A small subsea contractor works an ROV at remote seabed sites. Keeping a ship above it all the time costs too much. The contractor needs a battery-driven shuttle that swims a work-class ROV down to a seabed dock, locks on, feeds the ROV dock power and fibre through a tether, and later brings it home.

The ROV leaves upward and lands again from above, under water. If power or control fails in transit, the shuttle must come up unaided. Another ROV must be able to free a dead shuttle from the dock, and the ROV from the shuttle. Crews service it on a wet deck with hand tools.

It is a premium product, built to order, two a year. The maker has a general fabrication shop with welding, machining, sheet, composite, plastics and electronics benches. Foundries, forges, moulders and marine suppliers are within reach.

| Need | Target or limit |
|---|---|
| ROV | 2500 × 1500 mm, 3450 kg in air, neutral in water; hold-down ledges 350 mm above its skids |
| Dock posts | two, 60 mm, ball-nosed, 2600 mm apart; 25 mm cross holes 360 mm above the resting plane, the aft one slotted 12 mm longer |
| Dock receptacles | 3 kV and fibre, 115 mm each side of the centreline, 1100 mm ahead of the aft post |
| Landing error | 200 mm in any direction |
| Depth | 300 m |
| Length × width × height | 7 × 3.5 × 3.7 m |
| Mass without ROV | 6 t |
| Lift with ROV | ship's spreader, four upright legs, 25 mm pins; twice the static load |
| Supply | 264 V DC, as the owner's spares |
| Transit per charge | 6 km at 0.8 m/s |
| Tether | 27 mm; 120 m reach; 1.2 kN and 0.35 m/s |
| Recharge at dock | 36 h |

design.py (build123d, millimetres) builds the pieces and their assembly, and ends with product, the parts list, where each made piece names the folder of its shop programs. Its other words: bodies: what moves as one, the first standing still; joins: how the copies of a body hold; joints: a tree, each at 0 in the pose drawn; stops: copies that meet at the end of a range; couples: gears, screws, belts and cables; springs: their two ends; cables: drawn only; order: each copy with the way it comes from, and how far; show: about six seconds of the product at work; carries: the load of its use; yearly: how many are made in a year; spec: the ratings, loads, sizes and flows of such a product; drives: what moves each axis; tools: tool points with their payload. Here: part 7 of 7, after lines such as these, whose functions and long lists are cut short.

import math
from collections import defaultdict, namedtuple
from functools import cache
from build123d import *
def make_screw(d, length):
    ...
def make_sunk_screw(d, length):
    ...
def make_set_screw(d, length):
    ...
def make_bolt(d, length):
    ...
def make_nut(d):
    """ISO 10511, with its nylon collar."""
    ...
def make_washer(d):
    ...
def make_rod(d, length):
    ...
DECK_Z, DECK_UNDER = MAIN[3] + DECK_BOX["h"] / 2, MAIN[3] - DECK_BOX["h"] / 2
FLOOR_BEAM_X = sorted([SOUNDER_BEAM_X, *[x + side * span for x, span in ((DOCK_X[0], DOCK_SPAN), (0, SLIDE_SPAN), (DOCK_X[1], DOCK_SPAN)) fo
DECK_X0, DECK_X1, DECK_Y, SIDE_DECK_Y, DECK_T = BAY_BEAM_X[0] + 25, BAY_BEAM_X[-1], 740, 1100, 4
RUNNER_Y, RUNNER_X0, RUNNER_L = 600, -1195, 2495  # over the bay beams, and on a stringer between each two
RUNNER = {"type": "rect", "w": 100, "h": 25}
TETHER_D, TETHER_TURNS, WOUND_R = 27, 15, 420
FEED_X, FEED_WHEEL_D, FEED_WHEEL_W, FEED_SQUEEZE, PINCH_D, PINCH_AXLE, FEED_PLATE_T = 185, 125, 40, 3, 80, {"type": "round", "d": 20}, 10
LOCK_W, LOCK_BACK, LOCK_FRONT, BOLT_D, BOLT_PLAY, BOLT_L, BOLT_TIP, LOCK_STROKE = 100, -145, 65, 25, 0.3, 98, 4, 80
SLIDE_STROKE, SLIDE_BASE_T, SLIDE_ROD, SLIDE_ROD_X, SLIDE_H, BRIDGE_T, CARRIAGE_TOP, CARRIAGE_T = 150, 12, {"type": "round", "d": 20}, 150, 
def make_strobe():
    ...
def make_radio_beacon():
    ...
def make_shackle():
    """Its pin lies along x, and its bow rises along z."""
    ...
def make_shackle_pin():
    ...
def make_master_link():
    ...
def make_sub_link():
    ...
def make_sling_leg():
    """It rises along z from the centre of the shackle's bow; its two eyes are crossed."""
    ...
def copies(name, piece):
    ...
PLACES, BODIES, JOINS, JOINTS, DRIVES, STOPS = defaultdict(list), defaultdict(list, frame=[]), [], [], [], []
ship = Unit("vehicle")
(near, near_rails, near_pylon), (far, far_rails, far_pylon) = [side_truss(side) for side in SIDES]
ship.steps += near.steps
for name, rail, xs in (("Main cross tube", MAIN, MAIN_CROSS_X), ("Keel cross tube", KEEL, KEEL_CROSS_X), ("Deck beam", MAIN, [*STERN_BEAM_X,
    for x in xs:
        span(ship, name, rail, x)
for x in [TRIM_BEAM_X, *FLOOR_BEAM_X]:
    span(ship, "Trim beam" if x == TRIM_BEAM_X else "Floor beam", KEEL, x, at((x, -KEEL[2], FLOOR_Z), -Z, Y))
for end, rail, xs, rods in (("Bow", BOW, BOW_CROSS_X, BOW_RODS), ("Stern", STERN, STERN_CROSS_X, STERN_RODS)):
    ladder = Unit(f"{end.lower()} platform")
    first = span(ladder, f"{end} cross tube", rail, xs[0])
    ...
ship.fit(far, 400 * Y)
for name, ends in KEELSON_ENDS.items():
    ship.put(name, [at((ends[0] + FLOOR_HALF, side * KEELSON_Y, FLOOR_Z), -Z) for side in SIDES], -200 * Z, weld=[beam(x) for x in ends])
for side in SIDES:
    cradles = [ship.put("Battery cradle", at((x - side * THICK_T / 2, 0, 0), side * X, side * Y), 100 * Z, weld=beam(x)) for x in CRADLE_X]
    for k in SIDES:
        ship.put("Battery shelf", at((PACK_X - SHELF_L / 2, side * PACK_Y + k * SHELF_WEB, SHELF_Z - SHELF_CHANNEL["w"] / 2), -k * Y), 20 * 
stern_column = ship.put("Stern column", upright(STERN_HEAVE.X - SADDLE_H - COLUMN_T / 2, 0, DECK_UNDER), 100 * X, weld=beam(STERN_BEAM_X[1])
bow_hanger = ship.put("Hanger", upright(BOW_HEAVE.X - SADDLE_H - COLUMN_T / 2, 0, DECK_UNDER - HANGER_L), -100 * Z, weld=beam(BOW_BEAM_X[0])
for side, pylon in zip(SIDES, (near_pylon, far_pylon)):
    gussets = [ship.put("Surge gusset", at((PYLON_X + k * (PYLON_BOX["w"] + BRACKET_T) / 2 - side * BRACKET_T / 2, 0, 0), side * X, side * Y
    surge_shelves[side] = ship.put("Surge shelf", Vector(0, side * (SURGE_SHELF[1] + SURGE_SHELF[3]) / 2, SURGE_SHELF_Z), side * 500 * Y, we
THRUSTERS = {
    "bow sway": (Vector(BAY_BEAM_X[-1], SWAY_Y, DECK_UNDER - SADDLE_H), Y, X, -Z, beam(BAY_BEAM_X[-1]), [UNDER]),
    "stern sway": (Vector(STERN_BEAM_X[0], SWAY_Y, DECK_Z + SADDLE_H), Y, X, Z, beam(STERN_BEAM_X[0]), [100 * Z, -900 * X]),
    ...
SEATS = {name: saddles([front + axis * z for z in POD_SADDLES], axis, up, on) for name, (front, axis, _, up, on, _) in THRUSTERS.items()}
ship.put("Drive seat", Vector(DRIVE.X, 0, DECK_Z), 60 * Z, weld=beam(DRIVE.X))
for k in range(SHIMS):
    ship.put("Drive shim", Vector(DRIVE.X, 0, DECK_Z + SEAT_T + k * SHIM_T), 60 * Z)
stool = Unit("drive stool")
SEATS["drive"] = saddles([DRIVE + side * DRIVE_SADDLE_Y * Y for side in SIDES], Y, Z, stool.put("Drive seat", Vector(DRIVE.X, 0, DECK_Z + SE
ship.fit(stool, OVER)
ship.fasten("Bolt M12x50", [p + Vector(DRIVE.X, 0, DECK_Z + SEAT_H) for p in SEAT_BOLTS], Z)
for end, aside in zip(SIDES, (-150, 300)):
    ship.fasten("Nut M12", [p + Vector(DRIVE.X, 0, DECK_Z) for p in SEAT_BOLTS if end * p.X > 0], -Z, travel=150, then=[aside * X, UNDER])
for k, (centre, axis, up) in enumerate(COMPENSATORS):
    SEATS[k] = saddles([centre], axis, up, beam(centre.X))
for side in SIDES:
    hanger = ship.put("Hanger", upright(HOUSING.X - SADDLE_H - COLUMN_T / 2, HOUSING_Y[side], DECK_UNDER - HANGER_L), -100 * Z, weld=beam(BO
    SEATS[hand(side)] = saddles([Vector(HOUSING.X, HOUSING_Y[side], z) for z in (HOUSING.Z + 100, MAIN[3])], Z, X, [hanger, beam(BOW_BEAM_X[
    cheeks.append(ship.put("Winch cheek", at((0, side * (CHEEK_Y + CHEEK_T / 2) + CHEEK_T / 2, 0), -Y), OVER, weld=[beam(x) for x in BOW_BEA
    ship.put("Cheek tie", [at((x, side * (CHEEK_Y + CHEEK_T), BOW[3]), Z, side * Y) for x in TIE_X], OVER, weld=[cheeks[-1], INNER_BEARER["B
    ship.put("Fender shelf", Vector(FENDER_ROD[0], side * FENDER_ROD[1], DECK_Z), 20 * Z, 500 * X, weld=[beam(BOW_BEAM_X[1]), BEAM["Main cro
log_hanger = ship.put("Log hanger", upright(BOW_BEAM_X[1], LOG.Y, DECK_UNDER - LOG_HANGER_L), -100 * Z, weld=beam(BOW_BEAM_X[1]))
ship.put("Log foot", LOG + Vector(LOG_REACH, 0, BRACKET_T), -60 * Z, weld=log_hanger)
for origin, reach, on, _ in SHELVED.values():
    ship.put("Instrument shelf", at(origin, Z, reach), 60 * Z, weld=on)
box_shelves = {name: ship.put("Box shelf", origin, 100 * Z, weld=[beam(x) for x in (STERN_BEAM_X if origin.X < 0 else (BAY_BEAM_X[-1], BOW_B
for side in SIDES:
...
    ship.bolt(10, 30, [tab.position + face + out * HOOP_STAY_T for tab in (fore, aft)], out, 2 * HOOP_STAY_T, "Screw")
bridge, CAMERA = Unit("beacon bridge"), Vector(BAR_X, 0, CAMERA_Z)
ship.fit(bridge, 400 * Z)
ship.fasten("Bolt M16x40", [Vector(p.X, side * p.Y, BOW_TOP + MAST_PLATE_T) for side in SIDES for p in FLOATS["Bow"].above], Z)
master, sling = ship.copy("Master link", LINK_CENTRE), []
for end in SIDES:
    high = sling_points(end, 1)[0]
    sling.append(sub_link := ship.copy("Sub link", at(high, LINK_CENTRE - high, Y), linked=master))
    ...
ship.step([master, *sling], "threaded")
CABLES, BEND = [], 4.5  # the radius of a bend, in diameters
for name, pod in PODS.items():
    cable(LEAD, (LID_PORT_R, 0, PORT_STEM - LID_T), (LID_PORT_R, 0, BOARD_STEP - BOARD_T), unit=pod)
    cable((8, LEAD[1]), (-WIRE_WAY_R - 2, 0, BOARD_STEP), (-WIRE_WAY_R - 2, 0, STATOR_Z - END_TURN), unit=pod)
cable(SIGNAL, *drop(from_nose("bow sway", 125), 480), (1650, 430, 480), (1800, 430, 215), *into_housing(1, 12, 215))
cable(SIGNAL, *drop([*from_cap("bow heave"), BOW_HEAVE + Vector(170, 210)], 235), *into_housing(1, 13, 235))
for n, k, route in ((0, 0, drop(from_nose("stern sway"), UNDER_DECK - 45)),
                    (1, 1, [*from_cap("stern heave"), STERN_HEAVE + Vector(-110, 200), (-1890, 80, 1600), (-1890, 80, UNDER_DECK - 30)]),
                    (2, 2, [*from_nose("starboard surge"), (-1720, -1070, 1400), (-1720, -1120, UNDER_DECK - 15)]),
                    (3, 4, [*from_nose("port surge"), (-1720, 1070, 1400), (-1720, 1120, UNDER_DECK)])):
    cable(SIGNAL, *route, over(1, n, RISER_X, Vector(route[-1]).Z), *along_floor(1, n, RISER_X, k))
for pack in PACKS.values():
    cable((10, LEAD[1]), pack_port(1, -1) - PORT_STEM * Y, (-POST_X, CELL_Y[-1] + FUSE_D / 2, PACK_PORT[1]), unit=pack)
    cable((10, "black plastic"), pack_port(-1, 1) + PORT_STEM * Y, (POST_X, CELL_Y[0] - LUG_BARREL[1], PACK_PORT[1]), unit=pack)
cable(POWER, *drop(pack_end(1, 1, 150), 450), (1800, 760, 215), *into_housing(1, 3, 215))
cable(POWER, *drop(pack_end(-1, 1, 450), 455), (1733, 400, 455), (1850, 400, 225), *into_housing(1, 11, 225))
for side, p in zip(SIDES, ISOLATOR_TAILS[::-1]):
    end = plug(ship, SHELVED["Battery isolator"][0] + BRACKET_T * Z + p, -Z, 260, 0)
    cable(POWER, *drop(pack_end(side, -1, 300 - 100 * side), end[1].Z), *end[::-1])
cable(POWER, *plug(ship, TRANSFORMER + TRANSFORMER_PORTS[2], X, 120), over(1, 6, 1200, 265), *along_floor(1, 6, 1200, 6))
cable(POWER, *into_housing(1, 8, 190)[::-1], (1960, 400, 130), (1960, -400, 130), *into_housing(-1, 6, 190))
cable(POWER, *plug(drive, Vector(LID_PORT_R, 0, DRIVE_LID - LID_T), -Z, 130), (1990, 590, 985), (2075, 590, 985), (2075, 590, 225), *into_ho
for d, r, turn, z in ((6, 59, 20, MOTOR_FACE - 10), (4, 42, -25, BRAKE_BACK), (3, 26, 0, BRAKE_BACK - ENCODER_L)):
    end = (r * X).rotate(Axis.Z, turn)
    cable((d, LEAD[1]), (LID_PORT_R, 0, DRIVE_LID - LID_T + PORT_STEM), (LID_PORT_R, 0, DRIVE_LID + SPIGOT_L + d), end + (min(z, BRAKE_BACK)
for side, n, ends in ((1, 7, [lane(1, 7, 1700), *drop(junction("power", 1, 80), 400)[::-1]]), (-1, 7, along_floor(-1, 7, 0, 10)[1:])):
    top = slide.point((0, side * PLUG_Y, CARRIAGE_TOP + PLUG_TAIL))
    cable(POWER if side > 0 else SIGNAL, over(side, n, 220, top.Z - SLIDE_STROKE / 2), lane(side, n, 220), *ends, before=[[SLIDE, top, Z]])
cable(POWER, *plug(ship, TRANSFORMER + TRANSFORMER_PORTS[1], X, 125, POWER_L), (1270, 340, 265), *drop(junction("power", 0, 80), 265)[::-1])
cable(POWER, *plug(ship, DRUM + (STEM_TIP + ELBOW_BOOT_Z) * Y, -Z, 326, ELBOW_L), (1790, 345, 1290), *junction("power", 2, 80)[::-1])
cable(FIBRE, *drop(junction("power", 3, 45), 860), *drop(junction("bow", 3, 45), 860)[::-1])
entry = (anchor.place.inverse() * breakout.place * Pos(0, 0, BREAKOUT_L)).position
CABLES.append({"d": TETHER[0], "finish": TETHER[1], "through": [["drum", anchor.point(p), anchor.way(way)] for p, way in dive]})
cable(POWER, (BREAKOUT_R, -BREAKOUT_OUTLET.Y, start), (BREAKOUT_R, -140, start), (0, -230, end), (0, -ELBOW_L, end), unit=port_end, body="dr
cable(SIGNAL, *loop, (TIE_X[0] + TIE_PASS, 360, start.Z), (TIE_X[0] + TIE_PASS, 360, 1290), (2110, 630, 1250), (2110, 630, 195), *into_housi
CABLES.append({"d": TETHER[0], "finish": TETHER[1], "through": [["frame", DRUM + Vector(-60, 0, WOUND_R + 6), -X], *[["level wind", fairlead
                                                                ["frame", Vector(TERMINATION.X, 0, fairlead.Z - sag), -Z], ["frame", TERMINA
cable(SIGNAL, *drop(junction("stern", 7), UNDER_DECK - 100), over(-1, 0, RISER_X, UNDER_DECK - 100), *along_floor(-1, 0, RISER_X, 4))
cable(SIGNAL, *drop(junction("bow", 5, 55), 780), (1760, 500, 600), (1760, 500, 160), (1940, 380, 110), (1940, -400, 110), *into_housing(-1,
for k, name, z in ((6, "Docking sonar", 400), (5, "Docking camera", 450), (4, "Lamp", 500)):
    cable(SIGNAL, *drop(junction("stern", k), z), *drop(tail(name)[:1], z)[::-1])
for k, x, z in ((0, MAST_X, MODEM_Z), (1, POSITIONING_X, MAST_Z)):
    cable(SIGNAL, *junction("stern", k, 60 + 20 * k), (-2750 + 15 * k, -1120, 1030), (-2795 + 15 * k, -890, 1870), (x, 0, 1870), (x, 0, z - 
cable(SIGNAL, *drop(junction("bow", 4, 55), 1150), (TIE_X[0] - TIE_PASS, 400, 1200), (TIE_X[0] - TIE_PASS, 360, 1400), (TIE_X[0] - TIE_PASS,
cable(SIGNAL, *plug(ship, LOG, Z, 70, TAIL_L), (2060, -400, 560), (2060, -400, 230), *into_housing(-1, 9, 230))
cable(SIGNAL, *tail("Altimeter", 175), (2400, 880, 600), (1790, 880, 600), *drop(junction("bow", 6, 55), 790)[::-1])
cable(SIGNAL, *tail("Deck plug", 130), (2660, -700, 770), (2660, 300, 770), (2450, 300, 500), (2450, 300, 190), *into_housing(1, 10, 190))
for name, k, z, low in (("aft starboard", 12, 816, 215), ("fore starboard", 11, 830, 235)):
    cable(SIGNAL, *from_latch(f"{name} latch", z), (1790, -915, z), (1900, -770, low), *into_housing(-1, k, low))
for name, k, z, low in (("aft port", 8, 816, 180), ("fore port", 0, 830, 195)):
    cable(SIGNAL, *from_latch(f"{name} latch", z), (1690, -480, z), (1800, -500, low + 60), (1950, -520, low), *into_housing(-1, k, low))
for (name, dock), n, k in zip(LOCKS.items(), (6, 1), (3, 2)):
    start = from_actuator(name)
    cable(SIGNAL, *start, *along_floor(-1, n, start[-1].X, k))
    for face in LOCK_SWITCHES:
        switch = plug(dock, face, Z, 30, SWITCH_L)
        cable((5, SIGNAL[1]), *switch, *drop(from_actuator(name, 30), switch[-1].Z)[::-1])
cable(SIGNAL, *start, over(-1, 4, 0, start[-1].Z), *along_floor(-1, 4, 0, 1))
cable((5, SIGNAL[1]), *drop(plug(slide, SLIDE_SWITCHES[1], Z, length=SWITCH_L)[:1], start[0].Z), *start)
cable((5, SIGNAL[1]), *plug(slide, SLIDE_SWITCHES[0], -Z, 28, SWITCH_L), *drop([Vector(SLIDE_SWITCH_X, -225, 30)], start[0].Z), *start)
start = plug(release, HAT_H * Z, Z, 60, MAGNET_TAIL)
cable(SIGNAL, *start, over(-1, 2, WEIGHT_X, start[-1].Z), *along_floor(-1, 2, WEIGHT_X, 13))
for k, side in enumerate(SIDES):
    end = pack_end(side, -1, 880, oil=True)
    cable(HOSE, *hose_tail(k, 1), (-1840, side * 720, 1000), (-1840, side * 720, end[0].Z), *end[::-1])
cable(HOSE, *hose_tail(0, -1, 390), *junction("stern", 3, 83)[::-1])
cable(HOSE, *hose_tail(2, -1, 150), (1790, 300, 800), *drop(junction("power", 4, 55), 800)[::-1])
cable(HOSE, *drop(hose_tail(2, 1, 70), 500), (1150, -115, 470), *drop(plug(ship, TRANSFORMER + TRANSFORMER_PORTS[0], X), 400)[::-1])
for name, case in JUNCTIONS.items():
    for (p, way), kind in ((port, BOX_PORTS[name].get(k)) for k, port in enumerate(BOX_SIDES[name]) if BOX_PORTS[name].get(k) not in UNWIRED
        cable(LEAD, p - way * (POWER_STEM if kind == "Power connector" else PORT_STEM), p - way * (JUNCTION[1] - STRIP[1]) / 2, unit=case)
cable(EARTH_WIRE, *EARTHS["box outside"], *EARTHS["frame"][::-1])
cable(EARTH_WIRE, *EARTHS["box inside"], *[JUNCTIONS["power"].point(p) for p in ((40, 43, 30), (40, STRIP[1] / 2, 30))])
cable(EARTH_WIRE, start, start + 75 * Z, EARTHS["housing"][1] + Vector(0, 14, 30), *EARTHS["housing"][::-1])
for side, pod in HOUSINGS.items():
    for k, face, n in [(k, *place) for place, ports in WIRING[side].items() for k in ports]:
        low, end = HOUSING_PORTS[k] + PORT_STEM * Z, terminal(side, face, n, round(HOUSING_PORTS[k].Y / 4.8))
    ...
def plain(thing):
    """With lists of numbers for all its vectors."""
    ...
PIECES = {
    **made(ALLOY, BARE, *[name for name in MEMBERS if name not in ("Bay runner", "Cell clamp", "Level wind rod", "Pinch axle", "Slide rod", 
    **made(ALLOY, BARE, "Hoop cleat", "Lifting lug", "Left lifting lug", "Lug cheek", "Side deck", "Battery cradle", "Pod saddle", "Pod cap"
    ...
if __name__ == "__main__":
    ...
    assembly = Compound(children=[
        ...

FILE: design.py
        *copies("Radio beacon", make_radio_beacon()),  # Radio beacon

        *copies("Strobe", make_strobe()),  # Strobe
        *copies("Master link", make_master_link()),  # Master link
        *copies("Sub link", make_sub_link()),  # Sub link
        *copies("Shackle", make_shackle()),  # Shackle
        *copies("Shackle pin", make_shackle_pin()),  # Shackle pin
        *copies("Sling leg", make_sling_leg()),  # Sling leg
        *copies("Bolt M10x25", make_bolt(10, 25)),  # Bolt M10x25
        *copies("Bolt M10x35", make_bolt(10, 35)),  # Bolt M10x35
        *copies("Bolt M12x25", make_bolt(12, 25)),  # Bolt M12x25
        *copies("Bolt M12x35", make_bolt(12, 35)),  # Bolt M12x35
        *copies("Bolt M12x50", make_bolt(12, 50)),  # Bolt M12x50
        *copies("Bolt M8x12", make_bolt(8, 12)),  # Bolt M8x12
        *copies("Bolt M8x35", make_bolt(8, 35)),  # Bolt M8x35
        *copies("Nut M10", make_nut(10)),  # Nut M10
        *copies("Nut M12", make_nut(12)),  # Nut M12
        *copies("Rod M8x145", make_rod(8, 145)),  # Rod M8x145
        *copies("Nut M20", make_nut(20)),  # Nut M20
        *copies("Nut M4", make_nut(4)),  # Nut M4
        *copies("Nut M6", make_nut(6)),  # Nut M6
        *copies("Nut M8", make_nut(8)),  # Nut M8
        *copies("Rod M10x330", make_rod(10, 330)),  # Rod M10x330
        *copies("Rod M12x360", make_rod(12, 360)),  # Rod M12x360
        *copies("Rod M12x445", make_rod(12, 445)),  # Rod M12x445
        *copies("Rod M8x255", make_rod(8, 255)),  # Rod M8x255
        *copies("Screw M10x20", make_screw(10, 20)),  # Screw M10x20
        *copies("Screw M10x30", make_screw(10, 30)),  # Screw M10x30
        *copies("Screw M10x35", make_screw(10, 35)),  # Screw M10x35
        *copies("Screw M10x40", make_screw(10, 40)),  # Screw M10x40
        *copies("Screw M10x45", make_screw(10, 45)),  # Screw M10x45
        *copies("Screw M10x100", make_screw(10, 100)),  # Screw M10x100
        *copies("Screw M16x40", make_screw(16, 40)),  # Screw M16x40
        *copies("Screw M3x30", make_screw(3, 30)),  # Screw M3x30
        *copies("Screw M4x10", make_screw(4, 10)),  # Screw M4x10
        *copies("Screw M4x12", make_screw(4, 12)),  # Screw M4x12
        *copies("Screw M4x20", make_screw(4, 20)),  # Screw M4x20
        *copies("Screw M4x8", make_screw(4, 8)),  # Screw M4x8
        *copies("Screw M5x16", make_screw(5, 16)),  # Screw M5x16
        *copies("Screw M5x50", make_screw(5, 50)),  # Screw M5x50
        *copies("Screw M6x10", make_screw(6, 10)),  # Screw M6x10
        *copies("Screw M6x16", make_screw(6, 16)),  # Screw M6x16
        *copies("Screw M6x20", make_screw(6, 20)),  # Screw M6x20
        *copies("Screw M6x30", make_screw(6, 30)),  # Screw M6x30
        *copies("Screw M6x35", make_screw(6, 35)),  # Screw M6x35
        *copies("Screw M6x40", make_screw(6, 40)),  # Screw M6x40
        *copies("Screw M6x45", make_screw(6, 45)),  # Screw M6x45
        *copies("Screw M6x75", make_screw(6, 75)),  # Screw M6x75
        *copies("Screw M6x85", make_screw(6, 85)),  # Screw M6x85
        *copies("Screw M8x20", make_screw(8, 20)),  # Screw M8x20
        *copies("Screw M8x25", make_screw(8, 25)),  # Screw M8x25
        *copies("Screw M8x30", make_screw(8, 30)),  # Screw M8x30
        *copies("Screw M8x60", make_screw(8, 60)),  # Screw M8x60
        *copies("Screw M8x70", make_screw(8, 70)),  # Screw M8x70
        *copies("Set screw M6x8", make_set_screw(6, 8)),  # Set screw M6x8
        *copies("Set screw M8x16", make_set_screw(8, 16)),  # Set screw M8x16
        *copies("Sunk screw M8x25", make_sunk_screw(8, 25)),  # Sunk screw M8x25
        *copies("Sunk screw M8x30", make_sunk_screw(8, 30)),  # Sunk screw M8x30
        *copies("Sunk screw M10x50", make_sunk_screw(10, 50)),  # Sunk screw M10x50
        *copies("Washer M6", make_washer(6)),  # Washer M6
    ])

ROV_KG, RUNNER_TOP = 3450, DECK_Z + DECK_T + RUNNER["h"]  # a compact work ROV, in air
PROPELLERS = [f"{name} propeller" for name in THRUSTERS]
SHOW_TURN = 720
SHOW_FEED = SHOW_TURN * (2 * WOUND_R - TETHER_D)
product = plain({
    "name": "ROV shuttle",
    "yearly": 2,
    "pieces": PIECES,
    "bodies": dict(BODIES),
    "joins": JOINS,
    "joints": JOINTS,
    "couples": COUPLES,
    "stops": STOPS,
    "springs": SPRINGS,
    "drives": DRIVES,
    "cables": CABLES,
    "order": ship.steps,
    "tools": [{"on": "Bay deck-1", "at": (RUNNER_X0 + RUNNER_L / 2, 0, RUNNER_TOP), "payload_kg": ROV_KG}],
    "carries": [{"on": ["Bay runner-1", "Bay runner-2"], "newtons": round(9.81 * ROV_KG)}],
    "show": [{"move": {name: 1080 for name in PROPELLERS}, "seconds": 2, "steady": True},
             {"move": {name: LOCK_STROKE for name in LOCKS}, "seconds": 0.8},
             {"move": {SLIDE: SLIDE_STROKE}, "seconds": 0.8},
             {"move": {"drum": -SHOW_TURN, "feed wheel": round(SHOW_FEED / FEED_WHEEL_D), "pinch roller": -round(SHOW_FEED / PINCH_D)}, "seconds": 1.6},
             {"move": {name: 90 for name in LATCHES}, "seconds": 1}],
    "spec": {"grams": 4600000, "volts": 264},
})
